The regional grid operator is going out to tender for a camera drone to inspect pylons and bridges, and I want us to bid. It's a six-rotor aircraft, delivered ready to fly less the camera and the radio handset, 150 a year. The camera with its gimbal weighs 1.5 kg and clamps onto two round rails, 12 mm in diameter at 155 mm centres. It needs 300 mm of clear height over the ground. Crews carry the aircraft assembled in a van, so no more than 1.6 m across with propellers on, 600 mm high, and 5.5 kg without the camera.

Their chargers are for 22.2 V packs. With the camera on, it should hover on 710 W, and for at least 12 minutes with a fifth of the charge left. For gusts they want thrust of at least twice the take-off weight. They fly in dry weather only. It has to stand on a 15 degree slope without tipping, and survive a landing that puts twice its weight on one foot. A crew must be able to change a motor at the roadside with hand keys and no soldering iron. The tender also scores the spares list, so keep it short.

We need to build it for about €2,400, bought parts included. We're a small machine shop. We can't lay up composites ourselves, and two fitters do all the assembly.

# The design

**What the rotors and frame must carry**

At the mass limit the aircraft takes off at 5.5 + 1.5 = 7 kg, or 69 N. Twice that over six rotors is 23 N each. I plan for 4.9 kg empty, so 6.4 kg and 63 N with the camera: 10.5 N a rotor in hover. The hard landing puts 2 × 63 = 126 N on one foot. These two cases, full thrust and one-footed landing, size the structure.

**Six rotors on three roots**

The obvious layout is six radial arms. Tubes 25 mm wide at 60 degrees leave only 59 mm between them at 76 mm from the centre, and I want a power board 86 mm wide there. It also needs six root clamps.

Instead, three booms leave the hub at 120 degrees, and each forks into two arms. With 280 mm from hub to fork and 280 mm from fork to motor, the motors stand on a regular hexagon, 485 mm from the centre and from each other. The price is four Y-joints. The gain is three wide bays in the hub and a nose view between two legs.

**Propeller and motor**

Ideal hover power falls as diameter grows. A 13-inch propeller would need about a fifth more than a 15.5-inch one, and would miss 710 W. I take bought 15.5 x 5.5 inch carbon propellers, 394 mm across, which leave 485 - 394 = 91 mm between discs.

I estimate 0.23 N m at 4,000 rpm in hover, which is 96 W a shaft and 578 W for six. That leaves 132 W of the 710 W for losses and avionics. Full thrust is estimated at 26 N, 0.57 N m and 6,300 rpm. The bought 4114 outrunner gives 0.35 N m continuously and 0.6 N m briefly. At 320 rpm a volt it runs to 7,100 rpm unloaded, so it drives the propeller directly. The lower of its two 685 bearings takes all the thrust, 26 N against a static rating near 280 N.

**The tube, and what it is made of**

Booms and arms share one octagonal tube, 25 wide, 38 high, with a 1.5 wall. A round tube would need a key to hold the motors upright; here the flats do it. The bore also takes a speed controller and the leads.

The section modulus is about 1,340 mm³. One motor bends its arm by 26 N × 254 mm = 6.6 N m, or 5 MPa. Two motors bend the boom at its root clamp by 52 N × 312 mm = 16 N m, or 12 MPa. One motor alone twists the boom by 26 N × 242 mm = 6.3 N m, about 3 MPa in shear.

Phenolic laminate bears about 100 MPa, so strength is easy and stiffness is not. Carbon-epoxy tube is about ten times as stiff as phenolic laminate, but much dearer. With bought motors and avionics taking much of €2,400, I choose phenolic laminate for tubes and plates. At a modulus near 7 GPa I estimate that a motor rises 4 to 6 mm at full thrust. This is the design's main risk.

**A joint that opens for the leads**

A one-piece node would be a blind three-way corner for the fitters to fish wires through. I split it into two identical 6061 shells. Each tube end in a joint gets a bonded plug inside and a bonded collar outside. The plug ends in two tongues, 30.3 mm from centre to centre, each screwed to a shell by two M2.5 screws.

I check the hub's centre joint for the landing, and to be safe give it the boom's full moment at the root clamp: 126 N × 224 mm = 28 N m, or 930 N in each tongue. Across the screw hole, 9.5 × 4.5 mm, that is 22 MPa. The two screws are loaded harder: 465 N each over 3.4 mm² is 137 MPa in shear, about half of what A2-70 stainless takes before it yields. Eight shells, twelve plugs and twelve collars are alike throughout.

**Hub, packs and camera**

Two twelve-sided plates, 236 mm across flats and 2 mm thick, stand 44 mm apart. Milled clamps hold the booms between them without a hole in the tubes. The power board sits in the rear right bay and the main controller in the rear left, seen from the front.

One large pack would stand where the satellite antenna and its compass want to be. Two 5 Ah packs lie on trays on either side instead. The camera rails hang in rubber 27.5 mm under the lower plate.

**Legs**

Three legs always stand without rocking. Each is an 18 mm tube with a 1.5 wall, splayed 20 degrees, in a socket carried by two boom clamps 39 mm apart. The feet touch at a radius of 332 mm. In the hard landing the leg bends by 126 N × 115 mm = 14.5 N m. Over 296 mm³ that is 49 MPa, about half of what such a laminate usually bears. The boom sees 21 MPa.

**Making 150 a year**

Casting dies don't pay at 1,200 shells a year, so metal pieces are milled or turned from 6061. The split clamps are 7075, because their thin walls flex as they grip. Plates are cut from 2 mm sheet with rounded inside corners for the cutter. Tubes are bought in section and sawn. Feet, caps, grommets and lead bushes are moulded in EPDM, with shapes simple enough for small press moulds.

**Power, leads and a motor change**

The packs work in parallel through two XT90 plugs at the hub's rim. Full thrust draws about 120 A, or 60 A a plug. That is all an XT60 is rated for, and two packs never share quite evenly; an XT90 is rated for 90 A. The board feeds six 40 A speed controllers, each through a 30 A fuse. Supply and signal leads run inside the tubes.

The controller lies in the arm and meets the motor at a keyed three-pole plug. Its output leads have 75 mm of spare length folded up. To change a motor, the crew takes out four M2 screws, draws the mount out 50 mm, parts the plug, pulls the lead bush out of the mount, and undoes four M3 screws. The propeller comes off first, with a 3 mm bar through its nut, and its adapter moves to the new motor with four M2.5 screws. Spare motors are stocked with their plug soldered on. All six motors are alike: two leads are crossed in the controller's socket for the clockwise rotors. Adapters and nuts do come in two hands, so that every start tightens the nut.

**Order of assembly**

1. Fit hangers, root saddles, board and main controller to the lower plate. All soldering is done on the bench.
2. Bond the tube ends and push the controllers into the arms. Build each Y-joint up from its lower shell, lay the leads in and close it.
3. Lay the finished star into the saddles, clamp it, mate the plugs in the open hub, and fit the upper plate.
4. Add legs, motors, rails, antenna, trays and packs, then the propellers. The packs are plugged in last.

For service, the upper deck lifts off whole. A key reaches its screws beside the trays or, once the packs are off, through them.

**Check against the brief**

- Rails: met, 12 mm at 155 mm centres. Even with the camera at their ends, 151 mm past the hangers, full thrust bends each by 2.5 × 7.4 N × 151 mm = 2.8 N m. Over 88 mm³ that is 32 MPa, a third of what the laminate bears.
- Height for the camera: met, 349 mm against 300, under the receiver's aerial, the lowest thing there.
- Width and height: met, 970 + 394 = 1,364 mm over the tips, of 1,600 allowed, and 509 mm over the pack straps, of 600.
- Mass: 4.9 kg by estimate without the open points below, under 5.5 kg; to be weighed with them aboard.
- Thrust: 6 × 26 / 63 = 2.5 times take-off weight by estimate; to be tested.
- Supply: met, 22.2 V. The 710 W hover is to be tested at the weighed mass.
- Endurance: 222 Wh × 0.8 / 710 W = 15 minutes; to be tested with the power.
- Slope: met with the camera balanced under the hub. With the centre of mass taken as high as the trays, 454 mm, it tips at 20 degrees; the brief asks for 15.
- Weather: met, since flying only in the dry needs no seals.
- Landing on one foot: to be tested by a drop, since clamps and bonds share the load.
- Motor change: met, with hexagon keys, a 3 mm bar and threadlocker, as long as spare motors come with their plug on.
- Spares list: kept short by common joint pieces, one motor and one tray for both sides. The handed adapters, nuts and propellers lengthen it, and so will the pack fuses, diodes and cut-off.
- Cost: not costed. Phenolic laminate, repeated pieces and bought drives serve it. Bought parts, machining and the two fitters' hours at 150 a year have to be priced against €2,400 before we bid.

Weak spots I accept, must test or must change:

- The phenolic frame may prove too soft to fly well. With about 0.25 kg at each motor I expect its first bending mode below 30 Hz. Hover is 67 Hz, so every start runs through it. A stiffness test comes before any flight. Carbon-epoxy of the same sizes would fit, but at ten times the stiffness the mode rises about threefold, close to hover speed. If we change to it, the tube's section and wall have to be worked out anew to keep the mode clear of that.
- Nothing fuses or separates the packs. They may only be plugged in when matched within 0.1 V a cell. Each pack needs a fuse that holds at 120 A, and an ideal diode that keeps a full pack from charging an emptier one. The diodes' cooling, and a place for fuse and diode in the leads, have to be worked out. The controllers are set to let a slowing rotor coast, since no current can return through a diode.
- There is no stop button. The radio disarms the motors, and the pack plugs are only 154 mm from the turning discs. A cut-off in the throttle leads, worked from the handset through its own receiver, must keep the motors dead while hands are at the plugs. It must be tested not to trip in flight when the link drops, and the buyer's handset checked for whether it can work a second receiver.
- The legs are fixed, so a camera that pans 60 degrees from the nose sees one.

Open points, not yet in the model that follows; both hold up its release:

- fuses and diodes for the packs
- the throttle cut-off

design.py (build123d, millimetres) builds the pieces and their assembly, and ends with product, the parts list, where each made piece names the folder of its shop programs. Its other words: bodies: what moves as one, the first standing still; joins: how the copies of a body hold; joints: a tree, each at 0 in the pose drawn; cables: drawn only; order: each copy with the way it comes from, and how far; show: about six seconds of the product at work; in_place: wound, tied or threaded where it sits; carries: the load of its use; yearly: how many are made in a year; spec: the ratings, loads, sizes and flows of such a product; drives: what moves each axis; tools: tool points with their payload; balances: it walks, flies, swims or balances. Part 1 of 2:

FILE: design.py
"""Forked-boom carbon hexacopter: three booms, four Y-joints, six direct-drive rotors, three fixed legs."""
import math
from functools import cache

from build123d import *


CARBON = "phenolic laminate"
ALLOY, CLAMP_ALLOY = "aluminium 6061-T6", "aluminium 7075-T6"

# Screws in aluminium and plain nuts are set with medium threadlocker
# Pitch, tap drill, clearance hole, countersink
PITCH = {2: 0.4, 2.5: 0.45, 3: 0.5, 6: 1}
TAP_DRILL = {2: 1.6, 2.5: 2.05, 3: 2.5, 6: 5}
CLEAR = {2: 2.4, 2.5: 2.9, 3: 3.4}
SINK = {2: 4.5, 2.5: 5.6, 3: 6.7}
DRILL_POINT = 118
# Blind holes are tapped two and a half pitches past the screw's tip, and drilled one and a half more

# Layout
BOOM_BEARINGS = (90, 210, 330)
FORK_R = 280  # hub centre to fork centre
ARM_R = 280  # fork centre to motor axis
FORK_ANGLE = 60  # of each arm to its boom
ARM_SEATS = ((2, 1), (0, -1), (0, 1), (1, -1), (1, 1), (2, -1))  # boom and side of rotors 1 to 6
BLADE_BEARINGS = (-86, -33, 32, 88, -39, 31)
SPIN = (1, -1, 1, -1, 1, -1)  # 1: anticlockwise from above

# Octagonal tube
TUBE_W, TUBE_H, TUBE_CHAMFER, TUBE_R = 25, 38, 7.5, 3
TUBE_WALL = 1.5
BOND = 0.1  # epoxy line a side

# Y-joint
YOKE = 25  # centre to collar
COLLAR_L, COLLAR_WALL, COLLAR_R = 12, 1.75, 1.5
LIP, LIP_W, FLANGE_IN = 1, 0.7, 0.8  # the collar's lip and the plug's flange both stop on the tube's end
PLUG_L, PLUG_WALL, PLUG_BORE_R = 26, 1.5, 5.5
TONGUE_W, TONGUE_T, TONGUE_END = 12, 4.5, 8
TONGUE_SCREWS = (12.5, 19.5)
SHELL_TOP, SHELL_SKIRT, SHELL_SLOPE, SHELL_FLAT, SHELL_BLEND = 20, 9, 30, 10, 4
SHELL_END = YOKE - 0.1
SHELL_WALL, SHELL_RELIEF, CHANNEL_PLAY = 2, 14.5, 0.05
LEAD_IN, COLLAR_LEAD_IN = 0.5, 0.3  # on plugs, tongues and channels; on collars
TUBE_START = YOKE + LIP
BOOM_L = FORK_R - 2 * TUBE_START
PLUG_TOP = TUBE_H / 2 - TUBE_WALL - BOND
PLUG_SIDE = TUBE_W / 2 - TUBE_WALL - BOND
COLLAR_SIDE = TUBE_W / 2 + COLLAR_WALL

# Arm tip, measured from the motor axis
TIP_FACE, TIP_L = -26, 10
TIP_SCREW_X, TIP_SCREW_Z = TIP_FACE - TIP_L / 2, 7.5
TIP_THREAD, TIP_DRILL = 5.8, 6.5
ARM_L = ARM_R + TIP_FACE - LIP - TUBE_START
MOUNT_TOP, MOUNT_T, MOUNT_ACROSS, MOUNT_CHAMFER = 8.5, 3.5, 38, 10
MOUNT_PLUG_L, MOUNT_WAY_W, MOUNT_WAY_R, MOUNT_WAY_END = 17, 14, 3.2, 15
MOUNT_BLEND, MOUNT_RELIEF, MOUNT_VENT, MOUNT_VENT_R = 3.5, 11, 6, 13
MOUNT_PLAY = 0.06  # a side, in the tube's mandrel-formed bore
MOUNT_NECK, MOUNT_SIDE = TUBE_W - 2 * FLANGE_IN, TUBE_W / 2 - TUBE_WALL - MOUNT_PLAY
LEAD_WAY_W, LEAD_WAY_H, LEAD_WAY_MOUTH = 12, 6.5, 10  # open at the top: a motor's leads go in with their plug on, their bush squeezed past the lips
LEAD_WAY_LOW, PHASE_Z = MOUNT_TOP + 0.3, 11.2
BUSH_SQUEEZE, BUSH_PLAY, BUSH_SLIT, BUSH_WALL, BUSH_POCKET = 0.1, 0.2, 1, 1.5, 4
MOTOR_PCD = 25  # the usual four M3 of motors of this size

# Motor 4114, measured from its mounting face
BELL_D, BELL_LOW, BELL_TOP, BELL_WEB, BELL_BORE = 47, 6.5, 26.5, 23, 44
BELL_RIBS, RIB_PITCH, RIB_DEPTH = 5, 3.2, 0.6
BELL_VENTS, VENT_R, VENT_W, VENT_ARC = 8, 18.5, 5, 22
BASE_D, BASE_T, BASE_ARM = 33, 4.5, 8
BASE_TUBE_D, BASE_TUBE_TOP = 14, 22
STATOR_D, STATOR_H, STATOR_LOW, SLOTS, TOOTH_W, YOKE_D, SHOE_T = 41, 14, 7, 24, 1.6, 25, 0.9
COIL_OVER, AIR_GAP, POLES = 1.2, 0.25, 22
SHAFT_D, SHAFT_LOW, CLIP_GROOVE, CLIP_D, CLIP_T = 5, -1.5, 4, 9, 0.7
BEARING_D, BEARING_W, BEARING_SPLIT = 11, 5, 6.9  # 685 ZZ
BEARING_Z = (0.5, BASE_TUBE_TOP - BEARING_W)
LEAD_BOSS = 17

# Propeller and its seat
ADAPTER_D, ADAPTER_T, ADAPTER_PCD, SEAT_D, SEAT_H = 30, 2, 24, 18, 4
SPIGOT_D, SPIGOT_H, STUD_D, STUD_L, STUD_THREAD = 8, 1, 6, 12.5, 9
PELLET_D, PELLET_Z, PELLET_SEAT, PELLET_L = 2, 13.5, 0.5, 2.3  # a nylon pellet in the stud's thread locks the nut
PIN_D, PIN_L, PIN_R, PIN_PRESS, PIN_PILOT = 3, 6, 6, 0.02, 2.8
HUB_D, HUB_T = 19, 4.5
PROP_BORE, PIN_HOLE = 6.05, 3.1  # the three-hole hub of stock carbon propellers: a bore of 6 between two holes of 3, 12 apart
WASHER_T, WASHER_BORE = 1, 6.2
NUT_D, NUT_SKIRT, TOMMY_D, TOMMY_Z = 18, 3.5, 3, 9.2
NUT_THREAD, NUT_DRILL, NUT_POINT = 9.5, 11, 180  # the hole has a flat floor
BLADE_LAND = 0.4  # thickness of the edges
ROOT_LAND, ROOT_SPAN = 3.2, (9, 23)  # they thicken into the hub
BLADE = (  # radius; leading edge y, z; trailing edge y, z; thickness; camber
    (3, 8.5, 2.25, -8.5, 2.25, 4.2, 0),
    (9, 9, 2.3, -9, 2.2, 4.2, 0),
    (15, 9.4, 4.6, -9.8, 1.9, 4.5, 0.2),
    (23, 10, 9.4, -11.5, 1.9, 4.2, 0.6),
    (33, 11, 14.1, -15, 1.9, 3.7, 1.1),
    (45, 12, 16.5, -19, 2.3, 3.2, 1.5),
    (58, 12.8, 16.7, -22.5, 2.9, 3.1, 1.7),
    (73, 13, 16, -24, 3.5, 2.9, 1.7),
    (90, 13, 14.7, -22.8, 4.5, 2.7, 1.6),
    (108, 13, 13.5, -20.5, 5.3, 2.4, 1.5),
    (126, 12.6, 12.3, -18, 5.9, 2.2, 1.3),
    (143, 12, 11.3, -15.3, 6.4, 2, 1.1),
    (158, 11.3, 10.5, -12.8, 6.7, 1.8, 0.9),
    (171, 10.5, 10, -10.5, 7.1, 1.6, 0.7),
    (181, 9.5, 10.1, -8.7, 7.8, 1.5, 0.6),
    (189, 8.2, 10.9, -7.2, 9.2, 1.3, 0.4),
    (194, 6.5, 11.8, -6, 10.5, 1.2, 0.3),
    (197, 4, 12.4, -4.5, 11.6, 1.1, 0.2),
)

# Split clamps on the booms
CLAMP_T, CLAMP_SIDE, CLAMP_TOP, CLAMP_BRIDGE, CLAMP_BOSS, CLAMP_R = 7, 14.5, 22, 20.8, 6.5, 1.6
LUG_END, LUG_SCREW, LUG_UPPER, LUG_LOWER = 21, 18.4, 3.3, 4.8
CLAMP_GAP = 0.4  # the lugs meet when the tube is gripped, and take what more the screws pull
ROOT_R, ROOT_SCREW = 108, 10.5
CHEEK_SCREW_Z, LEG_SHOULDER_R = 18, 3
CLAMP_THREAD, CLAMP_DRILL = 5.3, 6.1

# Legs
LEG_CLAMPS = (186, 225)
LEG_R, LEG_DROP, LEG_SPLAY = 210, 50, 20  # the socket's centre, and the leg's angle to the upright
LEG_D, LEG_L = 18, 384
LEG_WALL = 1.5
SOCKET_D, SOCKET_LOW, SOCKET_STEP, SOCKET_TOP, SOCKET_HALF, SOCKET_SCREW = 23, -20, -4, 6, 13.5, 10
SOCKET_STOP, SOCKET_SLIT, SOCKET_R = 4.5, 1, 2.1
PINCH_X, PINCH_Z, PINCH_W, PINCH_END = -14.5, -16, 10, -17.5
CHEEK_TOP, CHEEK_EDGE, CHEEK_KNEES, CHEEK_NOTCH = -13, 4, (-42, -34), (14, 10)
CHEEK_SLOTS, CHEEK_SLOT_W, CHEEK_SLOT_PITCH, CHEEK_SLOT_Z = (8, 12, 14, 12, 8), 3, 5.7, -37
CHEEK_EYE, CHEEK_EYE_PITCH, CHEEK_EYE_Z = 2, 23, -25
FOOT_D, FOOT_L, FOOT_FLOOR, FOOT_R = 22, 16, 3, 3
SPLAY = math.radians(LEG_SPLAY)
FOOT_RISE = (FOOT_D / 2 - FOOT_R) * math.sin(SPLAY) + FOOT_R * (1 - math.cos(SPLAY))
BOOM_Z = FOOT_RISE + (LEG_L - SOCKET_STOP + FOOT_FLOOR) * math.cos(SPLAY) + LEG_DROP

# Hub
SHEET, HUB_ACROSS, WINDOW_R = 2, 236, 2.5
BAYS = (270, 30, 150)  # between the booms: front, rear right, rear left
POST_R, POST_D, POST_WAIST, POST_END, POST_TAPER = 110, 7, 5, 3, 3.5
LONG_POST, SHORT_POST = 2 * CLAMP_TOP, 18
POST_THREAD, POST_DRILL = 7.5, 9.5  # in the short ones the two holes meet
LOWER_HOLES = ((82, 24, 32), (49.5, 19, 22))  # along the bay, to each side, diameter
LOWER_NOTCH = ((91, -6.5), (107, 0), (91, 6.5))
LOWER_SLOT, LOWER_SLOT_W, LOWER_SLOT_FAN = (23, 55), 3.2, 45
BOOM_WINDOW = (52, 89, 17)  # from, to, width
UPPER_WINDOWS = (  # along the bay and to each side
    ((78, 5), (103, 5), (104, 27), (95, 44), (78, 34)),
    ((51, 5), (71, 5), (71, 30), (44, 14)),
    ((38, 34), (63, 77), (80, 68), (84, 55), (47, 33)),
)
LOWER_TOP, UPPER_LOW = BOOM_Z - CLAMP_TOP, BOOM_Z + CLAMP_TOP
LOWER_LOW, UPPER_TOP = LOWER_TOP - SHEET, UPPER_LOW + SHEET

# Battery trays and packs
TRAY_X, TRAY_W, TRAY_L, TRAY_R, TRAY_WAIST = 83.5, 71, 154, 8, (1.5, 76)
TRAY_SIDE_POSTS, TRAY_END_POSTS = ((29.5, 0), (-29.5, 0)), ((0, 49), (0, -49))
TRAY_END_WINDOWS, TRAY_END_WINDOW, TRAY_END_Y = 3, (16, 14), 64.5
TRAY_END_PITCH = 20.5
TRAY_WINDOW, TRAY_WINDOW_Y = (34, 32), 21
STRAP_Y, STRAP_W, STRAP_T, STRAP_SLOT, STRAP_SLOT_X = 25, 25, 1.5, (3, 29), 26.5
STRAP_LAP = (-27, 18)  # its free end lies over the top, from and to
PAD_SIZE, PAD_T, PAD_CORNER = (44, 84), 2, 11  # clear of the tray's screws and key holes
PACK_W, PACK_L, PACK_R, PACK_Y, SLEEVE_T, SLEEVE_OPEN, SLEEVE_OPEN_R = 48, 135, 4, -6, 0.5, 39, 13
PACK_LEAD_D, PACK_LEAD_Z, PACK_RUN_Z = 3.6, (38, 34), (30, 26)  # 12 AWG; where the leads leave, and where they lie under a strap
HOOK_AT, HOOK_BASE, HOOK_BORE, HOOK_WALL, HOOK_W, HOOK_MOUTH = (0, 96), (13, 13, 1.5), 8, 1, 7, 3  # for the left pack's leads
TRAY_LOW = UPPER_TOP + SHORT_POST
TRAY_TOP = TRAY_LOW + SHEET
PACK_LOW = TRAY_TOP + PAD_T

# Antenna deck and avionics
DECK_POST_R, DECK_END, DECK_TAB = 42, 48, 12
DECK_BODY = ((48, 14), (32, 26))
DECK_LOW = UPPER_TOP + LONG_POST
ANTENNA_D, ANTENNA_H, ANTENNA_BASE_D, ANTENNA_BASE_H = 50, 9, 47, 2
IMU_SIZE, IMU_PAD = (31, 41, 27), 1
IMU_PORT_REAR, IMU_PORT_LEFT, IMU_PORT_Z = 8, 12, 9  # for the antenna's lead and the main controller's
PILOT_SIZE, PILOT_R, DAMPER_D, DAMPER_H = (38, 51, 15), 56, 7, 3  # main controller
DAMPERS = ((41, -6), (41, 6), (69, -8), (69, 8))
PORTS, PORT_PITCH, PORT_DEPTH, SIGNAL_PLUG = 10, 4, 7, (7.6, 2.6, 13)
REGULATOR_SIZE, REGULATOR_AT = (28, 40, 10), (92, 0)
REGULATOR_DAMPERS = ((85, 0), (102, -15), (102, 15))
RECEIVER_SIZE, RECEIVER_AT, RECEIVER_LEAD_AT = (20, 36, 8), (-102, 0), (-86, 28)  # under the lower plate
AERIAL_D, AERIAL_L, AERIAL_AT = 1.5, 31, (0, -14)
LAMP_SIZE, LAMP_Y, LAMP_LEAD_AT = (25, 25, 7), 84, (90, -30)
ESC_SIZE, ESC_X = (60, 9, 23), 130
FOLD_X, FOLD_Z = (188, 215), 15.5  # the spare length of its output leads lies folded in the arm
WEDGE_SIZE = (24, TUBE_W - 2 * TUBE_WALL - ESC_SIZE[1], 10)  # foam 18 thick, drawn as squeezed between the controller and the arm's other wall
ALARM_SIZE, ALARM_Z = (40, 11, 25), 4
HOLDER_BEARINGS, HOLDER_RING, HOLDER_Z = (0, 60), 102, 25  # the packs' sockets face out at the rim, on either side of the board
HOLDER_L, HOLDER_WALL, HOLDER_R, HOLDER_PITCH, HOLDER_TOP = 8, 2, 1.6, 14, 8
HOLDER_WINDOW, HOLDER_WINDOW_Z, HOLDER_PIN_DEPTH = (20, 8), 13, 6
XT90, XT30, MR30 = (21, 10.5, 20, 16, 9), (10.2, 5.2, 9, 5, 4), (13.3, 5.3, 9, 6, 4)  # width, thickness, socket, grip and nose lengths
POLARITY = {"red": 1, "black": -1}  # XT plugs have minus on their chamfered side
PHASE_D = 2.2  # 18 AWG
XT90_PINS, MR30_PINS, SOCKET_WALL, PLUG_PRESS = 10.9, 3.5, 0.8, 0.04

# Distribution board, measured along its bay
BOARD_T, BOARD_LIFT, BOARD_HOLE, INLET_HOLE, OUTLET_HOLE = 1.6, 4, 3.2, 4.2, 1.8
BOARD_SIDE = ((33, 31), (56, 43), (76, 43))
BOARD_SCREWS = ((37, -27.5), (37, 27.5), (63.5, -38), (63.5, 38))
OUTLET_X, OUTLET_PITCH, OUTLET_PINS = 66, 9, 5
OUTLETS = [(OUTLET_X, (k - 2.5) * OUTLET_PITCH) for k in range(6)]
INLETS = [((46, s * 20), (46.5, s * 29.5)) for s in (-1, 1)]  # plus and minus of the right and the left pack
FEED = ((71, 30), (71, 34.2))  # fused outlet for the regulator
BOARD_TOP = LOWER_TOP + BOARD_LIFT + BOARD_T

# Payload rails: 12 mm tubes at the 155 mm centres of camera gimbals
RAIL_D, RAIL_L, RAIL_SPAN, RAIL_DROP = 12, 384, 155, 27.5
RAIL_WALL = 1
HANGER_Y, HANGER_T, HANGER_D, HANGER_HALF, HANGER_BAR, HANGER_SCREW, HANGER_STRUT = 41, 5, 18, 15, 6.5, 12, 2.5
HANGER_THREAD, HANGER_DRILL = 5.2, 5.9
GROMMET_D, GROMMET_FLANGE, GROMMET_LIP = 14.5, 16.5, 1.5
CAP_D, CAP_L, CAP_FLOOR, CAP_R = 15, 15, 2, 2
GRIP = 0.97  # a rubber bore over the tube that it holds
RAIL_Z = LOWER_LOW - RAIL_DROP

UP = (Align.CENTER, Align.CENTER, Align.MIN)
DOWN = (Align.CENTER, Align.CENTER, Align.MAX)
FORWARD = (Align.MIN, Align.CENTER)


def turned(point, angle):
    return Vector(*point).rotate(Axis.Z, angle)


def face_at(origin, normal):
    return Location(Plane(origin, z_dir=normal))


def octagon(grow, radius=None):
    """The tube's section, grown all round."""
    with BuildSketch(mode=Mode.PRIVATE) as section:
        Rectangle(TUBE_W + 2 * grow, TUBE_H + 2 * grow)
        chamfer(section.vertices(), TUBE_CHAMFER + grow * (2 - math.sqrt(2)))
        fillet(section.vertices(), radius or TUBE_R + grow)
    return section.sketch


def rounded(points, radius):
    """A polygon with round corners."""
    area = sum(a[0] * b[1] - a[1] * b[0] for a, b in zip(points, (*points[1:], points[0])))
    with BuildSketch(mode=Mode.PRIVATE) as shape:
        Polygon(*(points if area > 0 else points[::-1]), align=None)
        fillet(shape.vertices(), radius)
    return shape.sketch


def star(width, reach, blend):
    """Three bars at 120 degrees, blended where they meet."""
    with BuildSketch(mode=Mode.PRIVATE) as shape:
        with PolarLocations(0, 3):
            Rectangle(reach, width, align=FORWARD)
        fillet([v for v in shape.vertices() if math.hypot(v.X, v.Y) < reach], blend)
    return shape.sketch


def point_of(d, angle=DRILL_POINT):
    """The length of a drill's point."""
    return d / 2 / math.tan(math.radians(angle / 2))


@cache
def blind_thread(size, thread, drill, point=DRILL_POINT):
    """A blind tapped hole, from z = 0 down."""
    core = TAP_DRILL[size] / 2
    with BuildPart(mode=Mode.PRIVATE) as hole:
        with BuildSketch(Plane.XZ):
            Polygon((0, 0), (0, -drill - point_of(2 * core, point)), (core, -drill), (core, -thread), (size / 2, -thread), (size / 2, 0), align=None)
        revolve(axis=Axis.Z)
    return hole.part


# ---------------------------------------------------------------- tubes

def make_boom():
    with BuildPart() as tube:
        with BuildSketch(Plane.YZ):
            add(octagon(0))
            add(octagon(-TUBE_WALL), mode=Mode.SUBTRACT)
        extrude(amount=BOOM_L)
    return tube.part


ARM_HOLE_X = ARM_R + TIP_SCREW_X - TUBE_START


def make_arm():
    with BuildPart() as tube:
        with BuildSketch(Plane.YZ):
            add(octagon(0))
            add(octagon(-TUBE_WALL), mode=Mode.SUBTRACT)
        extrude(amount=ARM_L)
        with BuildSketch(Plane.XZ):
            with Locations((ARM_HOLE_X, TIP_SCREW_Z), (ARM_HOLE_X, -TIP_SCREW_Z)):
                Circle(CLEAR[2] / 2)
        extrude(amount=TUBE_W, both=True, mode=Mode.SUBTRACT)
    return tube.part


def round_tube(d, wall, length):
    with BuildPart() as tube:
        with BuildSketch():
            Circle(d / 2)
            Circle(d / 2 - wall, mode=Mode.SUBTRACT)
        extrude(amount=length)
    return tube.part


def make_leg():
    return round_tube(LEG_D, LEG_WALL, LEG_L)


def make_rail():
    return round_tube(RAIL_D, RAIL_WALL, RAIL_L)


# ---------------------------------------------------------------- Y-joint

def collar(length):
    """A ring over a tube's end; its lip lies on x = 0."""
    with BuildPart(mode=Mode.PRIVATE) as ring:
        with BuildSketch(Plane.YZ):
            add(octagon(COLLAR_WALL, COLLAR_R))
            add(octagon(-LIP_W), mode=Mode.SUBTRACT)
        extrude(amount=length)
        with BuildSketch(Plane.YZ.offset(LIP)):
            add(octagon(BOND))
        extrude(amount=length, mode=Mode.SUBTRACT)
        chamfer(ring.faces().sort_by(Axis.X)[-1].inner_wires()[0].edges(), COLLAR_LEAD_IN)
        chamfer(ring.faces().sort_by(Axis.X)[0].outer_wire().edges(), COLLAR_LEAD_IN)
    return ring.part


def make_fork_collar():
    return collar(COLLAR_L)


def make_tip_collar():
    with BuildPart() as ring:
        add(collar(TIP_L))
        with Locations(*[face_at((TIP_L / 2, s * COLLAR_SIDE, z), (0, s, 0)) for s in (1, -1) for z in (TIP_SCREW_Z, -TIP_SCREW_Z)]):
            CounterSinkHole(CLEAR[2] / 2, SINK[2] / 2, 2 * COLLAR_WALL, 90)
    return ring.part


def make_fork_plug():
    """Bonded into a tube as far as its flange; the shells are screwed to its two tongues."""
    with BuildPart() as plug:
        for inset, length in ((TUBE_WALL + BOND, PLUG_L), (FLANGE_IN, LIP)):
            with BuildSketch(Plane.YZ.offset(YOKE)):
                add(octagon(-inset))
                RectangleRounded(2 * (PLUG_SIDE - PLUG_WALL), 2 * (PLUG_TOP - TONGUE_T), PLUG_BORE_R, mode=Mode.SUBTRACT)
            extrude(amount=length)
        chamfer(plug.faces().sort_by(Axis.X)[-1].outer_wire().edges(), LEAD_IN)
        with BuildSketch(Plane.YZ.offset(TONGUE_END)):
            with GridLocations(0, 2 * PLUG_TOP - TONGUE_T, 1, 2):
                Rectangle(TONGUE_W, TONGUE_T)
        extrude(amount=YOKE - TONGUE_END)
        chamfer(plug.edges().group_by(Axis.X)[0], LEAD_IN)
        with Locations(*[(x, 0) for x in TONGUE_SCREWS]):
            Cylinder(2.5 / 2, TUBE_H, mode=Mode.SUBTRACT)
    return plug.part


SHELL_RUN = (TUBE_W - SHELL_FLAT) / 2
SHELL_FALL = SHELL_RUN * math.tan(math.radians(SHELL_SLOPE))
SHELL_SCREWS = [turned((x, 0), a) for a in (0, 120, 240) for x in TONGUE_SCREWS]
RELIEF_BLEND = SHELL_BLEND + SHELL_WALL
CHANNEL_W = TONGUE_W + 2 * CHANNEL_PLAY


def make_fork_shell():
    with BuildPart() as shell:
        with BuildSketch(Plane.XY.offset(SHELL_SKIRT)):
            add(star(TUBE_W, SHELL_END, SHELL_BLEND))
        extrude(amount=SHELL_TOP - SHELL_FALL - SHELL_SKIRT)
        with BuildSketch(Plane.XY.offset(SHELL_TOP - SHELL_FALL)):
            add(star(TUBE_W, SHELL_END, SHELL_BLEND))
        with BuildSketch(Plane.XY.offset(SHELL_TOP)):
            add(star(SHELL_FLAT, SHELL_END, SHELL_BLEND + SHELL_RUN))
        loft(ruled=True)
        with BuildSketch():
            add(star(TUBE_W - 2 * SHELL_WALL, 2 * YOKE, RELIEF_BLEND))
        extrude(amount=SHELL_RELIEF, mode=Mode.SUBTRACT)
        with BuildSketch():  # channels that take the tongues
            add(star(CHANNEL_W, 2 * YOKE, RELIEF_BLEND))
        extrude(amount=PLUG_TOP, mode=Mode.SUBTRACT)
        for flare in (LEAD_IN, 0):  # their lead-in
            with BuildSketch(Plane.XY.offset(SHELL_RELIEF + LEAD_IN - flare)):
                add(star(CHANNEL_W + 2 * flare, 2 * YOKE, RELIEF_BLEND - flare))
        loft(ruled=True, mode=Mode.SUBTRACT)
        with Locations(*[(p.X, p.Y, SHELL_TOP) for p in SHELL_SCREWS]):
            CounterSinkHole(CLEAR[2.5] / 2, SINK[2.5] / 2, 5, 90)
    return shell.part


# ---------------------------------------------------------------- motor mount

MOTOR_SCREWS = [turned((MOTOR_PCD / 2, 0), a) for a in (45, 135, 225, 315)]
MOUNT_VENTS = [turned((MOUNT_VENT_R, 0), a) for a in (0, 90, 270)]
MOUNT_WAYS = (  # width, from, to
    (LEAD_WAY_W, LEAD_WAY_LOW, LEAD_WAY_LOW + LEAD_WAY_H),  # phase wires, above the plate
    (LEAD_WAY_MOUTH, LEAD_WAY_LOW, TUBE_H / 2 + MOUNT_WAY_R),  # its mouth
    (MOUNT_WAY_W, -MOUNT_WAY_END, MOUNT_TOP - MOUNT_T - 0.3),  # cooling air, below the plate
)


def mount_way(width, low, high, grow=0):
    with BuildSketch(mode=Mode.PRIVATE) as opening:
        with Locations((0, (low + high) / 2)):
            RectangleRounded(width + 2 * grow, high - low + 2 * grow, MOUNT_WAY_R + grow)
    return opening.sketch


def mount_outline():
    with BuildSketch(mode=Mode.PRIVATE) as plate:
        Rectangle(MOUNT_ACROSS, MOUNT_ACROSS)
        chamfer(plate.vertices(), MOUNT_CHAMFER)
        with Locations((TIP_FACE, 0)):
            Rectangle(-TIP_FACE, MOUNT_NECK, align=FORWARD)
        fillet([v for v in plate.vertices() if v.X > TIP_FACE + 1], MOUNT_BLEND)
    return plate.sketch


def make_motor_mount():
    with BuildPart() as mount:
        for inset, length in ((TUBE_WALL + MOUNT_PLAY, MOUNT_PLUG_L), (FLANGE_IN, LIP)):
            with BuildSketch(Plane.YZ.offset(TIP_FACE)):
                add(octagon(-inset))
            extrude(amount=-length)
        chamfer(mount.faces().sort_by(Axis.X)[0].edges(), LEAD_IN)
        with BuildSketch(Plane.YZ.offset(TIP_FACE)):
            for sizes in MOUNT_WAYS:
                add(mount_way(*sizes))
        extrude(amount=-MOUNT_PLUG_L, mode=Mode.SUBTRACT)
        with BuildSketch(Plane.XY.offset(MOUNT_TOP)):
            add(mount_outline())
            Circle(MOUNT_RELIEF / 2, mode=Mode.SUBTRACT)
            with Locations(*MOTOR_SCREWS):
                Circle(CLEAR[3] / 2, mode=Mode.SUBTRACT)
            with Locations(*MOUNT_VENTS):
                Circle(MOUNT_VENT / 2, mode=Mode.SUBTRACT)
        extrude(amount=-MOUNT_T)
        with Locations(*[face_at((TIP_SCREW_X, s * MOUNT_SIDE, z), (0, s, 0)) for s in (1, -1) for z in (TIP_SCREW_Z, -TIP_SCREW_Z)]):
            add(blind_thread(2, TIP_THREAD, TIP_DRILL), mode=Mode.SUBTRACT)
    return mount.part


def make_lead_bush():
    """Opens at its slit to go round the phase wires, and lines their way. Its head, under z = 0, holds the motor's plug, which so goes in and out with the mount."""
    plug_w, plug_t = MR30[:2]
    with BuildPart() as bush:
        extrude(mount_way(*MOUNT_WAYS[0], BUSH_SQUEEZE), MOUNT_PLUG_L)
        with BuildSketch():
            with Locations((0, PHASE_Z - plug_t / 2 - BUSH_WALL)):
                RectangleRounded(plug_w + 2 * BUSH_WALL, TUBE_H, BUSH_WALL, align=(Align.CENTER, Align.MIN))
            add(octagon(-TUBE_WALL - BUSH_PLAY), mode=Mode.INTERSECT)
        extrude(amount=-BUSH_WALL - BUSH_POCKET)
        with BuildSketch(Plane.XY.offset(-BUSH_WALL)):
            with Locations((0, PHASE_Z)):
                add(keyed(plug_w - 2 * BUSH_SQUEEZE, plug_t - 2 * BUSH_SQUEEZE))
        extrude(amount=-BUSH_POCKET, mode=Mode.SUBTRACT)
        with BuildSketch():
            with Locations((0, PHASE_Z)):
                SlotCenterToCenter(2 * MR30_PINS, PHASE_D)
                Rectangle(BUSH_SLIT, TUBE_H, align=(Align.CENTER, Align.MIN))
        extrude(amount=MOUNT_PLUG_L, both=True, mode=Mode.SUBTRACT)
    return bush.part


# ---------------------------------------------------------------- clamps and legs

def clamp_outline(lug, shoulder):
    """Half a clamp, across the boom, with lugs of that thickness and shoulders of that radius."""
    low = CLAMP_GAP / 2
    side = [(LUG_END, low), (LUG_END, low + lug), (CLAMP_SIDE, low + lug), (CLAMP_SIDE, CLAMP_TOP), (CLAMP_BOSS, CLAMP_TOP), (CLAMP_BOSS - 2.5, CLAMP_BRIDGE)]
    with BuildSketch(mode=Mode.PRIVATE) as half:
        Polygon(*side, *[(-y, z) for y, z in side[::-1]], align=None)
        fillet([v for v in half.vertices() if v.Y > low + 1 and abs(v.X) < LUG_END - 1 and abs(v.X) + v.Y < CLAMP_SIDE + CLAMP_TOP - 1], CLAMP_R)
        fillet([v for v in half.vertices() if abs(v.X) + v.Y > CLAMP_SIDE + CLAMP_TOP - 1], shoulder)
        add(octagon(0), mode=Mode.SUBTRACT)
    return half.sketch


ROOT_HOLES = [((0, s * ROOT_SCREW, CLAMP_TOP), (0, 0, 1)) for s in (1, -1)]
CHEEK_HOLES = [((0, s * CLAMP_SIDE, CHEEK_SCREW_Z), (0, s, 0)) for s in (1, -1)]


def clamp_half(lug, lug_hole, shoulder, threads):
    with BuildPart() as half:
        extrude(Plane.YZ * clamp_outline(lug, shoulder), CLAMP_T / 2, both=True)
        with GridLocations(0, 2 * LUG_SCREW, 1, 2):
            Cylinder(lug_hole / 2, 2 * lug, align=UP, mode=Mode.SUBTRACT)
        with Locations(*[face_at(*hole) for hole in threads]):
            add(blind_thread(3, CLAMP_THREAD, CLAMP_DRILL), mode=Mode.SUBTRACT)
    return half.part


def make_root_clamp_cap():
    return clamp_half(LUG_UPPER, CLEAR[2.5], CLAMP_R, ROOT_HOLES)


def make_root_clamp_saddle():
    return clamp_half(LUG_LOWER, 2.5, CLAMP_R, ROOT_HOLES)


def make_leg_clamp_cap():
    return clamp_half(LUG_UPPER, CLEAR[2.5], LEG_SHOULDER_R, CHEEK_HOLES)


def make_leg_clamp_saddle():
    return clamp_half(LUG_LOWER, 2.5, LEG_SHOULDER_R, CHEEK_HOLES)


def on_leg(across, along):
    """A point of the socket's frame, as radius and height on the boom."""
    p = turned((across, along), LEG_SPLAY)
    return LEG_R + p.X, p.Y - LEG_DROP


CHEEK_SCREWS = [(r, -CHEEK_SCREW_Z) for r in LEG_CLAMPS] + [on_leg(s * SOCKET_SCREW, 0) for s in (-1, 1)]


def make_leg_cheek():
    inner, outer, middle = LEG_CLAMPS[0] - CHEEK_EDGE, LEG_CLAMPS[1] + CHEEK_EDGE, sum(LEG_CLAMPS) / 2
    half, floor = CHEEK_NOTCH[0] / 2, CHEEK_TOP - CHEEK_NOTCH[1]
    with BuildPart() as cheek:
        with BuildSketch():
            add(rounded([(inner, CHEEK_TOP), (inner, CHEEK_KNEES[0]), on_leg(-SOCKET_HALF, SOCKET_STEP), on_leg(SOCKET_HALF, SOCKET_STEP), (outer, CHEEK_KNEES[1]), (outer, CHEEK_TOP),
                         (middle + half, CHEEK_TOP), (middle + half, floor), (middle - half, floor), (middle - half, CHEEK_TOP)], 2))
            for k, length in enumerate(CHEEK_SLOTS):
                with Locations((middle + (k - 2) * CHEEK_SLOT_PITCH, CHEEK_SLOT_Z)):
                    SlotOverall(length, CHEEK_SLOT_W, rotation=90, mode=Mode.SUBTRACT)
            with Locations((middle, CHEEK_EYE_Z)):
                with GridLocations(CHEEK_EYE_PITCH, 0, 2, 1):
                    Circle(CHEEK_EYE / 2, mode=Mode.SUBTRACT)
            with Locations(*CHEEK_SCREWS):
                Circle(CLEAR[3] / 2, mode=Mode.SUBTRACT)
        extrude(amount=SHEET)
    return cheek.part


SOCKET_HOLES = [((x, s * CLAMP_SIDE, 0), (0, s, 0)) for s in (1, -1) for x in (-SOCKET_SCREW, SOCKET_SCREW)]


def pinch_outline():
    with BuildSketch(mode=Mode.PRIVATE) as ring:
        Circle(SOCKET_D / 2)
        with Locations((PINCH_END, 0)):
            Rectangle(-PINCH_END, PINCH_W, align=FORWARD)
        fillet([v for v in ring.vertices() if PINCH_END + 1 < v.X < 0], SOCKET_R)
    return ring.sketch


def make_leg_socket():
    with BuildPart() as socket:
        extrude(Plane.XY.offset(SOCKET_LOW) * pinch_outline(), SOCKET_STEP - SOCKET_LOW)
        with BuildSketch(Plane.XY.offset(SOCKET_STEP)):
            RectangleRounded(2 * SOCKET_HALF, 2 * CLAMP_SIDE, 1)
        extrude(amount=SOCKET_TOP - SOCKET_STEP)
        with Locations(face_at((0, 0, SOCKET_LOW), (0, 0, -1))):
            CounterBoreHole(LEG_D / 2 - LEG_WALL, LEG_D / 2, SOCKET_STOP - SOCKET_LOW)
            Cone(LEG_D / 2, LEG_D / 2 + 0.5, 0.5, align=DOWN, mode=Mode.SUBTRACT)
        with Locations(*[face_at(*hole) for hole in SOCKET_HOLES]):
            add(blind_thread(3, CLAMP_THREAD, CLAMP_DRILL), mode=Mode.SUBTRACT)
        with Locations(face_at((PINCH_X, PINCH_W / 2, PINCH_Z), (0, 1, 0))):
            Hole(CLEAR[2.5] / 2, PINCH_W)
        Box(SOCKET_D, SOCKET_SLIT, -3 * SOCKET_LOW, align=(Align.MAX, Align.CENTER, Align.CENTER), mode=Mode.SUBTRACT)
    return socket.part


def rubber_cup(d, length, floor, edge, tube):
    """A cap for a tube's end, standing on its closed end."""
    with BuildPart() as cup:
        Cylinder(d / 2, length, align=UP)
        fillet(cup.edges().sort_by(Axis.Z)[0], edge)
        with Locations((0, 0, floor)):
            Cylinder(GRIP * tube / 2, length, align=UP, mode=Mode.SUBTRACT)
        chamfer(cup.faces().sort_by(Axis.Z)[-1].inner_wires()[0].edges(), 0.5)
    return cup.part


def make_foot():
    return rubber_cup(FOOT_D, FOOT_L, FOOT_FLOOR, FOOT_R, LEG_D)


# ---------------------------------------------------------------- hub

HUB_POSTS = [turned((POST_R, 0), a) for a in BAYS]
ROOT_SCREWS = [turned((ROOT_R, s * ROOT_SCREW), a) for a in BOOM_BEARINGS for s in (1, -1)]
DECK_POSTS = [turned((DECK_POST_R, 0), a) for a in (0, 90, 180, 270)]
SIDE_POSTS, END_POSTS = ([Vector(s * TRAY_X + x, y) for s in (1, -1) for x, y in posts] for posts in (TRAY_SIDE_POSTS, TRAY_END_POSTS))
PACK_POSTS = SIDE_POSTS + END_POSTS
HANGERS = [Vector(s * RAIL_SPAN / 2, y) for s in (1, -1) for y in (-HANGER_Y, HANGER_Y)]
HANGER_SCREWS = [p + Vector(s * HANGER_SCREW, 0) for p in HANGERS for s in (1, -1)]
BOARD_POSTS = [turned(p, BAYS[1]) for p in BOARD_SCREWS]
HOLDER_SCREWS = [turned((HOLDER_RING, s * HOLDER_PITCH / 2), a) for a in HOLDER_BEARINGS for s in (1, -1)]
HOLDER_PINS = [turned((HOLDER_RING, 0), a) for a in HOLDER_BEARINGS]
ROOT_KEYS = [turned((ROOT_R, s * LUG_SCREW), a) for a in BOOM_BEARINGS for s in (1, -1)]  # a key reaches the root clamps' screws in the closed hub
# A key reaches the upper plate's screws and the root clamps through the trays, here or by an end window, so that the upper deck lifts off whole
TRAY_KEYS = [(s * (p.X - TRAY_X), p.Y) for p in (HUB_POSTS[1], ROOT_SCREWS[4], ROOT_KEYS[4]) for s in (1, -1)]


def hub_outline():
    with BuildSketch(mode=Mode.PRIVATE) as plate:
        RegularPolygon(HUB_ACROSS / 2, 12, major_radius=False, rotation=15)
        fillet(plate.vertices(), 4)
    return plate.sketch


def make_lower_plate():
    with BuildPart() as plate:
        with BuildSketch():
            add(hub_outline())
            for bay in BAYS:
                for along, aside, d in LOWER_HOLES:
                    with Locations(turned((along, aside), bay), turned((along, -aside), bay)):
                        Circle(d / 2, mode=Mode.SUBTRACT)
                add(rounded(LOWER_NOTCH, 2), rotation=bay, mode=Mode.SUBTRACT)
            for angle in (*BAYS, BAYS[0] - LOWER_SLOT_FAN, BAYS[0] + LOWER_SLOT_FAN):
                with Locations(turned((sum(LOWER_SLOT) / 2, 0), angle)):
                    SlotOverall(LOWER_SLOT[1] - LOWER_SLOT[0], LOWER_SLOT_W, rotation=angle, mode=Mode.SUBTRACT)
        extrude(amount=SHEET)
        with Locations(*HUB_POSTS, *ROOT_SCREWS, *BOARD_POSTS, *HOLDER_SCREWS):
            Hole(CLEAR[3] / 2)
        with Locations(*HANGER_SCREWS):
            Hole(CLEAR[2.5] / 2)
    return plate.part


def make_upper_plate():
    with BuildPart() as plate:
        with BuildSketch():
            add(hub_outline())
            for bay in BAYS:
                for window in UPPER_WINDOWS:
                    for side in (1, -1):
                        add(rounded([(along, side * aside) for along, aside in window], WINDOW_R), rotation=bay, mode=Mode.SUBTRACT)
            with PolarLocations(sum(BOOM_WINDOW[:2]) / 2, 3, BOOM_BEARINGS[0]):
                RectangleRounded(BOOM_WINDOW[1] - BOOM_WINDOW[0], BOOM_WINDOW[2], WINDOW_R, mode=Mode.SUBTRACT)
        extrude(amount=SHEET)
        with Locations(*HUB_POSTS, *ROOT_SCREWS, *ROOT_KEYS, *DECK_POSTS, *PACK_POSTS, *HOLDER_PINS):
            Hole(CLEAR[3] / 2)
    return plate.part


def make_battery_tray():
    x, y, (deep, long) = TRAY_W / 2, TRAY_L / 2, TRAY_WAIST
    side = [(x, -y), (x, -long / 2 - 4), (x - deep, -long / 2), (x - deep, long / 2), (x, long / 2 + 4), (x, y)]
    with BuildPart() as tray:
        with BuildSketch():
            add(rounded(side + [(-a, -b) for a, b in side], TRAY_R))
            with GridLocations(2 * STRAP_SLOT_X, 2 * STRAP_Y, 2, 2):
                SlotOverall(STRAP_SLOT[1], STRAP_SLOT[0], rotation=90, mode=Mode.SUBTRACT)
            with GridLocations(TRAY_END_PITCH, 2 * TRAY_END_Y, TRAY_END_WINDOWS, 2):
                RectangleRounded(*TRAY_END_WINDOW, WINDOW_R, mode=Mode.SUBTRACT)
            with GridLocations(0, 2 * TRAY_WINDOW_Y, 1, 2):
                RectangleRounded(*TRAY_WINDOW, 2 * WINDOW_R, mode=Mode.SUBTRACT)
        extrude(amount=SHEET)
        with Locations(*TRAY_SIDE_POSTS, *TRAY_KEYS):
            Hole(CLEAR[3] / 2)
        with Locations(*[(*p, SHEET) for p in TRAY_END_POSTS]):  # flush under the pack
            CounterSinkHole(CLEAR[3] / 2, SINK[3] / 2, counter_sink_angle=90)
    return tray.part


def make_battery_pad():
    with BuildPart() as pad:
        with BuildSketch() as outline:
            Rectangle(*PAD_SIZE)
            chamfer(outline.vertices(), PAD_CORNER)
            fillet(outline.vertices(), 4)
        extrude(amount=PAD_T)
    return pad.part


def make_antenna_plate():
    quarter = [*DECK_BODY, (DECK_TAB, DECK_BODY[1][1]), (DECK_TAB / 2, DECK_END)]
    half = quarter + [(-x, y) for x, y in quarter[::-1]]
    with BuildPart() as plate:
        extrude(rounded(half + [(-x, -y) for x, y in half], 4), SHEET)
        with Locations(*DECK_POSTS):
            Hole(CLEAR[3] / 2)
    return plate.part


def standoff(length):
    end, waist, neck = POST_D / 2, POST_WAIST / 2, POST_END + POST_TAPER
    with BuildPart() as post:
        with BuildSketch(Plane.XZ):
            Polygon((0, 0), (end, 0), (end, POST_END), (waist, neck), (waist, length - neck), (end, length - POST_END), (end, length), (0, length), align=None)
        revolve(axis=Axis.Z)
        with Locations(face_at((0, 0, 0), (0, 0, -1)), (0, 0, length)):
            add(blind_thread(3, POST_THREAD, POST_DRILL), mode=Mode.SUBTRACT)
    return post.part


def make_long_standoff():
    return standoff(LONG_POST)


def make_short_standoff():
    return standoff(SHORT_POST)


HANGER_HOLES = [((s * HANGER_SCREW, 0, RAIL_DROP), (0, 0, 1)) for s in (1, -1)]


def make_rail_hanger():
    bar, ring = RAIL_DROP - HANGER_BAR, HANGER_D / 2
    inner = HANGER_HALF - HANGER_STRUT - 0.5
    with BuildPart() as hanger:
        with BuildSketch(Plane.XZ):
            Circle(ring)
            Polygon((ring, 0), (HANGER_HALF, bar), (HANGER_HALF, RAIL_DROP), (-HANGER_HALF, RAIL_DROP), (-HANGER_HALF, bar), (-ring, 0), align=None)
            Circle(GROMMET_D / 2, mode=Mode.SUBTRACT)
            add(rounded([(ring, ring + 1), (inner, bar - 1), (-inner, bar - 1), (-ring, ring + 1)], 2), mode=Mode.SUBTRACT)
        extrude(amount=HANGER_T / 2, both=True)
        with Locations(*[face_at(*hole) for hole in HANGER_HOLES]):
            add(blind_thread(2.5, HANGER_THREAD, HANGER_DRILL), mode=Mode.SUBTRACT)
    return hanger.part


def make_rail_grommet():
    with BuildPart() as grommet:
        Cylinder(GROMMET_FLANGE / 2, HANGER_T + 2 * GROMMET_LIP)
        with BuildSketch():
            Circle(GROMMET_FLANGE)
            Circle(GROMMET_D / 2, mode=Mode.SUBTRACT)
        extrude(amount=HANGER_T / 2, both=True, mode=Mode.SUBTRACT)
        Hole(GRIP * RAIL_D / 2)
    return grommet.part


def make_rail_cap():
    return rubber_cup(CAP_D, CAP_L, CAP_FLOOR, CAP_R, RAIL_D)


HOLDER_HOLES = [((0, s * HOLDER_PITCH / 2, 0), (0, 0, -1)) for s in (1, -1)]


def make_socket_holder():
    """A post between the plates: screwed to the lower, and steadied by a pin that the upper slips over. An XT90 socket is bonded into its upper window."""
    width, height = XT90[0] + 2 * (HOLDER_R + BOND), XT90[1] + 2 * BOND
    half = width / 2 + HOLDER_WALL
    side = [(half, 0), (half, HOLDER_Z + height / 2 + HOLDER_WALL), (HOLDER_TOP / 2, LONG_POST)]
    with BuildPart() as holder:
        with BuildSketch(Plane.YZ):
            add(rounded(side + [(-y, z) for y, z in side[::-1]], HOLDER_R))
            for size, z in (((width, height), HOLDER_Z), (HOLDER_WINDOW, HOLDER_WINDOW_Z)):
                with Locations((0, z)):
                    RectangleRounded(*size, HOLDER_R, mode=Mode.SUBTRACT)
        extrude(amount=HOLDER_L / 2, both=True)
        with Locations(*[face_at(*hole) for hole in HOLDER_HOLES]):
            add(blind_thread(3, CLAMP_THREAD, CLAMP_DRILL), mode=Mode.SUBTRACT)
        with Locations((0, 0, LONG_POST)):
            Hole((PIN_D - PIN_PRESS) / 2, HOLDER_PIN_DEPTH)
        with Locations((0, 0, LONG_POST - HOLDER_PIN_DEPTH)):
            Cone(0, PIN_PILOT / 2, point_of(PIN_PILOT), align=DOWN, mode=Mode.SUBTRACT)
    return holder.part


def make_distribution_board():
    with BuildPart() as board:
        extrude(rounded([*BOARD_SIDE, *[(x, -y) for x, y in BOARD_SIDE[::-1]]], 3), BOARD_T)
        with Locations(*BOARD_SCREWS):
            Hole(BOARD_HOLE / 2)
        with Locations(*INLETS[0], *INLETS[1]):
            Hole(INLET_HOLE / 2)
        with Locations(*OUTLETS):
            with GridLocations(OUTLET_PINS, 0, 2, 1):
                Hole(OUTLET_HOLE / 2)
    return board.part


# ---------------------------------------------------------------- propeller and its seat

ADAPTER_SCREWS = [turned((ADAPTER_PCD / 2, 0), a) for a in (45, 135, 225, 315)]
DRIVE_PINS = [Vector(s * PIN_R, 0) for s in (1, -1)]
PELLET_PLACE = face_at((0, PELLET_SEAT, PELLET_Z), (0, 1, 0))
CHORD_STEPS = (0, 0.06, 0.18, 0.36, 0.58, 0.8, 1)


def blade_line(row, side):
    """Points of a blade section from the leading edge back: its back (1), face (-1) or middle line (0)."""
    radius, y0, z0, y1, z1, thick, camber = row
    land = BLADE_LAND + (ROOT_LAND - BLADE_LAND) * min(1, max(0, (ROOT_SPAN[1] - radius) / (ROOT_SPAN[1] - ROOT_SPAN[0])))
    swell = lambda s: land + (thick - land) * math.sin(math.pi * s ** 0.62)
    return [(y0 + (y1 - y0) * s, z0 + (z1 - z0) * s + 4 * camber * s * (1 - s) + side * swell(s) / 2) for s in CHORD_STEPS]


def make_propeller_ccw():
    """Bought: carbon-epoxy over a foam core, its hub faced and its blades balanced."""
    with BuildPart(mode=Mode.PRIVATE) as blade:
        for row in BLADE:
            back, face = blade_line(row, 1), blade_line(row, -1)
            with BuildSketch(Plane.YZ.offset(row[0])):
                with BuildLine():
                    add([Edge.make_spline([Vector(p) for p in line], parameters=list(CHORD_STEPS)) for line in (back, face)])
                    Line(back[0], face[0])
                    Line(back[-1], face[-1])
                make_face()
        loft()
    with BuildPart() as prop:
        Cylinder(HUB_D / 2, HUB_T, align=UP)
        with PolarLocations(0, 2):
            add(blade.part)
        Cylinder(PROP_BORE / 2, 3 * HUB_T, mode=Mode.SUBTRACT)
        with Locations(*DRIVE_PINS):
            Cylinder(PIN_HOLE / 2, 3 * HUB_T, mode=Mode.SUBTRACT)
    return prop.part


def make_propeller_cw():
    return mirror(make_propeller_ccw(), Plane.XZ)


def make_prop_adapter():
    with BuildPart() as adapter:
        Cylinder(SPIGOT_D / 2, SPIGOT_H, align=DOWN)
        Cylinder(ADAPTER_D / 2, ADAPTER_T, align=UP)
        Cylinder(SEAT_D / 2, SEAT_H, align=UP)
        Cylinder(STUD_D / 2, SEAT_H + STUD_L, align=UP)
        chamfer(adapter.edges().sort_by(Axis.Z)[-1], 0.7)
        chamfer(adapter.edges().sort_by(Axis.Z)[0], 0.3)
        with Locations(*ADAPTER_SCREWS):
            Hole(CLEAR[2.5] / 2)
        with Locations(*DRIVE_PINS):
            Hole((PIN_D - PIN_PRESS) / 2)
        with Locations(PELLET_PLACE):
            Cylinder(PELLET_D / 2, STUD_D, align=UP, mode=Mode.SUBTRACT)
    return adapter.part


def make_locking_pellet():
    with BuildPart() as pellet:
        Cylinder((PELLET_D + 2 * PIN_PRESS) / 2, PELLET_L, align=UP)
    return pellet.part


def make_prop_washer():
    with BuildPart() as washer:
        Cylinder(NUT_D / 2, WASHER_T, align=UP)
        Hole(WASHER_BORE / 2)
    return washer.part


def make_prop_nut():
    with BuildPart() as nut:
        with BuildSketch(Plane.XZ):
            with BuildLine():
                Polyline((0, NUT_SKIRT + NUT_D / 2), (0, 0), (NUT_D / 2, 0), (NUT_D / 2, NUT_SKIRT))
                CenterArc((0, NUT_SKIRT), NUT_D / 2, 0, 90)
            make_face()
        revolve(axis=Axis.Z)
        with Locations(face_at((0, 0, 0), (0, 0, -1))):
            add(blind_thread(STUD_D, NUT_THREAD, NUT_DRILL, NUT_POINT), mode=Mode.SUBTRACT)
        with Locations((0, 0, TOMMY_Z)):
            Cylinder(TOMMY_D / 2, NUT_D, rotation=(90, 0, 0), mode=Mode.SUBTRACT)
    return nut.part


# ---------------------------------------------------------------- the bought motor, part by part

def make_motor_base():
    with BuildPart() as base:
        with BuildSketch():
            with PolarLocations(0, 2, 45, 180):
                SlotOverall(BASE_D, BASE_ARM)
            Circle(BASE_TUBE_D / 2 + 2)
        extrude(amount=BASE_T)
        with Locations((-LEAD_BOSS, 0, 1)):
            Box(LEAD_BOSS, BASE_ARM, BASE_T - 1, align=(Align.MIN, Align.CENTER, Align.MIN))
        Cylinder(BASE_TUBE_D / 2 + 1, STATOR_LOW, align=UP)
        Cylinder(BASE_TUBE_D / 2, BASE_TUBE_TOP, align=UP)
        Hole(BEARING_D / 2 - 0.8)
        with Locations((0, 0, BEARING_Z[0] + BEARING_W)):
            Cylinder(BEARING_D / 2, 2 * BEARING_W, align=DOWN, mode=Mode.SUBTRACT)
        with Locations((0, 0, BEARING_Z[1])):
            Cylinder(BEARING_D / 2, BEARING_W, align=UP, mode=Mode.SUBTRACT)
        with Locations(*MOTOR_SCREWS):
            Hole(3 / 2)
    return base.part

def make_stator_core():
    with BuildPart() as core:
        with BuildSketch(Plane.XY.offset(STATOR_LOW)):
            Circle(STATOR_D / 2)
            Circle(STATOR_D / 2 - SHOE_T, mode=Mode.SUBTRACT)
            with PolarLocations(STATOR_D / 2, SLOTS, 180 / SLOTS):
                Rectangle(3 * SHOE_T, 1.2, mode=Mode.SUBTRACT)
            with PolarLocations(0, SLOTS):
                Rectangle(STATOR_D / 2 - SHOE_T / 2, TOOTH_W, align=FORWARD)
            Circle(YOKE_D / 2)
            Circle(BASE_TUBE_D / 2, mode=Mode.SUBTRACT)
        extrude(amount=STATOR_H)
    return core.part


def make_stator_winding():
    inner, outer, taper = YOKE_D / 2 + 0.1, STATOR_D / 2 - SHOE_T - 0.3, math.tan(math.pi / SLOTS)
    with BuildPart() as coils:
        with BuildSketch(Plane.XY.offset(STATOR_LOW - COIL_OVER)):
            with PolarLocations(0, SLOTS):
                Polygon((inner, 0.2 - inner * taper), (outer, 0.2 - outer * taper), (outer, outer * taper - 0.2), (inner, inner * taper - 0.2), align=None)
        extrude(amount=STATOR_H + 2 * COIL_OVER)
        with BuildSketch(Plane.XY.offset(STATOR_LOW - COIL_OVER)):  # the links from coil to coil
            Circle(inner + 1)
            Circle(inner - 1, mode=Mode.SUBTRACT)
        extrude(amount=COIL_OVER - 0.2)
        with BuildSketch(Plane.XY.offset(STATOR_LOW)):
            with PolarLocations(0, SLOTS):
                Rectangle(STATOR_D / 2, TOOTH_W, align=FORWARD)
        extrude(amount=STATOR_H, mode=Mode.SUBTRACT)
    return coils.part


def make_motor_bell():
    rim = BELL_D / 2
    with BuildPart() as bell:
        with BuildSketch(Plane.XZ):
            Polygon((SHAFT_D / 2, BASE_TUBE_TOP), (BEARING_SPLIT / 2, BASE_TUBE_TOP), (BEARING_SPLIT / 2, BELL_WEB), (BELL_BORE / 2, BELL_WEB), (BELL_BORE / 2, BELL_LOW), (rim, BELL_LOW),
                    (rim, BELL_TOP - 0.6), (rim - 0.6, BELL_TOP), (rim - 1.6, BELL_TOP), (rim - 2.2, BELL_TOP - 1.8), (ADAPTER_D / 2 + 0.8, BELL_TOP - 1.8), (ADAPTER_D / 2, BELL_TOP),
                    (SPIGOT_D / 2 + 0.02, BELL_TOP), (SPIGOT_D / 2 + 0.02, BELL_TOP - SPIGOT_H - 0.2), (SHAFT_D / 2, BELL_TOP - SPIGOT_H - 0.2), align=None)
            with Locations((rim + 1 - RIB_DEPTH, (BELL_LOW + BELL_TOP) / 2)):
                with GridLocations(0, RIB_PITCH, 1, BELL_RIBS):
                    Circle(1, mode=Mode.SUBTRACT)
        revolve(axis=Axis.Z)
        with BuildSketch(Plane.XY.offset(BELL_WEB)):
            with PolarLocations(0, BELL_VENTS):
                SlotArc(Edge.make_circle(VENT_R, start_angle=-VENT_ARC / 2, end_angle=VENT_ARC / 2), VENT_W)
        extrude(amount=BELL_TOP, mode=Mode.SUBTRACT)
        with Locations(*ADAPTER_SCREWS):
            Hole(2.5 / 2)
    return bell.part


def make_magnet_ring():
    with BuildPart() as magnets:
        with BuildSketch(Plane.XY.offset(STATOR_LOW)):
            Circle(BELL_BORE / 2)
            Circle(STATOR_D / 2 + AIR_GAP, mode=Mode.SUBTRACT)
            with PolarLocations(STATOR_D / 2 + AIR_GAP, POLES):
                Rectangle(2, 0.8, mode=Mode.SUBTRACT)
        extrude(amount=STATOR_H)
    return magnets.part


def make_motor_shaft():
    with BuildPart() as shaft:
        with Locations((0, 0, SHAFT_LOW)):
            Cylinder(SHAFT_D / 2, BELL_TOP - SPIGOT_H - 0.2 - SHAFT_LOW, align=UP)
        with BuildSketch(Plane.XY.offset(BEARING_Z[0])):
            Circle(SHAFT_D)
            Circle(CLIP_GROOVE / 2, mode=Mode.SUBTRACT)
        extrude(amount=-CLIP_T, mode=Mode.SUBTRACT)
    return shaft.part


def make_shaft_clip():
    with BuildPart() as clip:
        with BuildSketch():
            Circle(BEARING_SPLIT / 2)
            Circle(CLIP_GROOVE / 2, mode=Mode.SUBTRACT)
            Rectangle(CLIP_D, 0.8 * CLIP_GROOVE, align=FORWARD, mode=Mode.SUBTRACT)
        extrude(amount=-CLIP_T)
    return clip.part


def make_bearing_inner():
    return round_tube(BEARING_SPLIT, (BEARING_SPLIT - SHAFT_D) / 2, BEARING_W)


def make_bearing_outer():
    return round_tube(BEARING_D, (BEARING_D - BEARING_SPLIT) / 2 - 0.05, BEARING_W)


# ---------------------------------------------------------------- bought electrics

def case(size, radius):
    with BuildPart() as unit:
        Box(*size, align=UP)
        fillet(unit.edges().filter_by(Axis.Z), radius)
        chamfer(unit.edges().group_by(Axis.Z)[-1], radius / 2)
    return unit.part


PORT = (SIGNAL_PLUG[0] - PLUG_PRESS, SIGNAL_PLUG[1] - PLUG_PRESS, PORT_DEPTH)
IMU_PORTS = (Location(Plane((IMU_PORT_REAR, IMU_SIZE[1] / 2 - PORT_DEPTH, IMU_PORT_Z), (1, 0, 0), (0, 1, 0))),
             Location(Plane((PORT_DEPTH - IMU_SIZE[0] / 2, IMU_PORT_LEFT, IMU_PORT_Z), (0, 1, 0), (-1, 0, 0))))


def make_inertial_unit():
    with BuildPart() as unit:
        add(case(IMU_SIZE, 2))
        with Locations(*IMU_PORTS):
            Box(*PORT, align=UP, mode=Mode.SUBTRACT)
    return unit.part


def make_inertial_pad():
    with BuildPart() as pad:
        Box(IMU_SIZE[0] - 3, IMU_SIZE[1] - 3, IMU_PAD, align=UP)
    return pad.part


def make_main_controller():
    with BuildPart() as unit:
        add(case(PILOT_SIZE, 3))
        with Locations((0, 0, PILOT_SIZE[2])):
            with GridLocations(0, PORT_PITCH, 1, PORTS):
                Box(*PORT, align=DOWN, mode=Mode.SUBTRACT)
    return unit.part


def make_signal_plug():
    with BuildPart() as plug:
        Box(*SIGNAL_PLUG, align=UP)
        chamfer(plug.edges().filter_by(Axis.Z).group_by(Axis.Y)[0], 0.6)
    return plug.part


def make_damper():
    with BuildPart() as damper:
        Cylinder(DAMPER_D / 2, DAMPER_H, align=UP)
    return damper.part


def make_regulator():
    return case(REGULATOR_SIZE, 2)


def make_receiver():
    with BuildPart() as receiver:
        add(case(RECEIVER_SIZE, 2))
        with Locations((*AERIAL_AT, RECEIVER_SIZE[2])):
            Cylinder(AERIAL_D / 2, AERIAL_L, align=UP)
    return receiver.part


def make_cell_alarm():
    return case(ALARM_SIZE, 1)


HOOK_Z = HOOK_BASE[2] + HOOK_WALL / 2 + HOOK_BORE / 2


def make_lead_clip():
    with BuildPart() as clip:
        Box(*HOOK_BASE, align=UP)
        with BuildSketch(Plane.YZ):
            with Locations((0, HOOK_Z)):
                Circle(HOOK_BORE / 2 + HOOK_WALL)
                Circle(HOOK_BORE / 2, mode=Mode.SUBTRACT)
                Rectangle(HOOK_MOUTH, HOOK_BORE, align=(Align.CENTER, Align.MIN), mode=Mode.SUBTRACT)
        extrude(amount=HOOK_W / 2, both=True)
    return clip.part


def make_controller_wedge():
    with BuildPart() as wedge:
        Box(*WEDGE_SIZE, align=(Align.CENTER, Align.MIN, Align.CENTER))
    return wedge.part


def make_status_lamp():
    with BuildPart() as lamp:
        add(case(LAMP_SIZE, 3))
        with Locations((0, 0, LAMP_SIZE[2])):
            Cone(6, 4, 2, align=UP)
    return lamp.part


def make_antenna():
    with BuildPart() as antenna:
        with Locations((0, 0, ANTENNA_BASE_H)):
            Cylinder(ANTENNA_D / 2, ANTENNA_H - ANTENNA_BASE_H, align=UP)
        chamfer(antenna.edges().sort_by(Axis.Z)[-1], 3, 7)
        fillet(antenna.edges().filter_by(GeomType.CIRCLE).group_by(Axis.Z)[1], 2)
        fillet(antenna.edges().filter_by(GeomType.CIRCLE).group_by(Axis.Z)[-1], 10)
        Cylinder(ANTENNA_BASE_D / 2, ANTENNA_BASE_H, align=UP)  # the cover overhangs the base
        with Locations(turned((ANTENNA_D / 2, 0, 3), -75)):  # the lead's sleeve
            Cylinder(2.2, 6, rotation=(90, 15, 0))
    return antenna.part


def make_speed_controller():
    with BuildPart() as unit:
        with BuildSketch(Plane.YZ):
            RectangleRounded(*ESC_SIZE[1:], 2.5)
        extrude(amount=ESC_SIZE[0] / 2, both=True)
    return unit.part


def keyed(width, thick):
    """A plug's section: two corners are cut off, so that it goes in one way only."""
    with BuildSketch(mode=Mode.PRIVATE) as section:
        Rectangle(width, thick)
        chamfer(section.vertices().group_by(Axis.X)[0], thick / 4)
    return section.sketch


def power_socket(width, thick, length, grip, nose):
    with BuildPart() as socket:
        extrude(keyed(width, thick), length)
        extrude(Plane.XY.offset(length) * keyed(width - 2 * SOCKET_WALL, thick - 2 * SOCKET_WALL), -nose, mode=Mode.SUBTRACT)
    return socket.part


def power_plug(width, thick, length, grip, nose):
    with BuildPart() as plug:
        extrude(Plane.XY.offset(length) * keyed(width, thick), grip)
        extrude(Plane.XY.offset(length) * keyed(width - 2 * SOCKET_WALL + PLUG_PRESS, thick - 2 * SOCKET_WALL + PLUG_PRESS), -nose)
    return plug.part
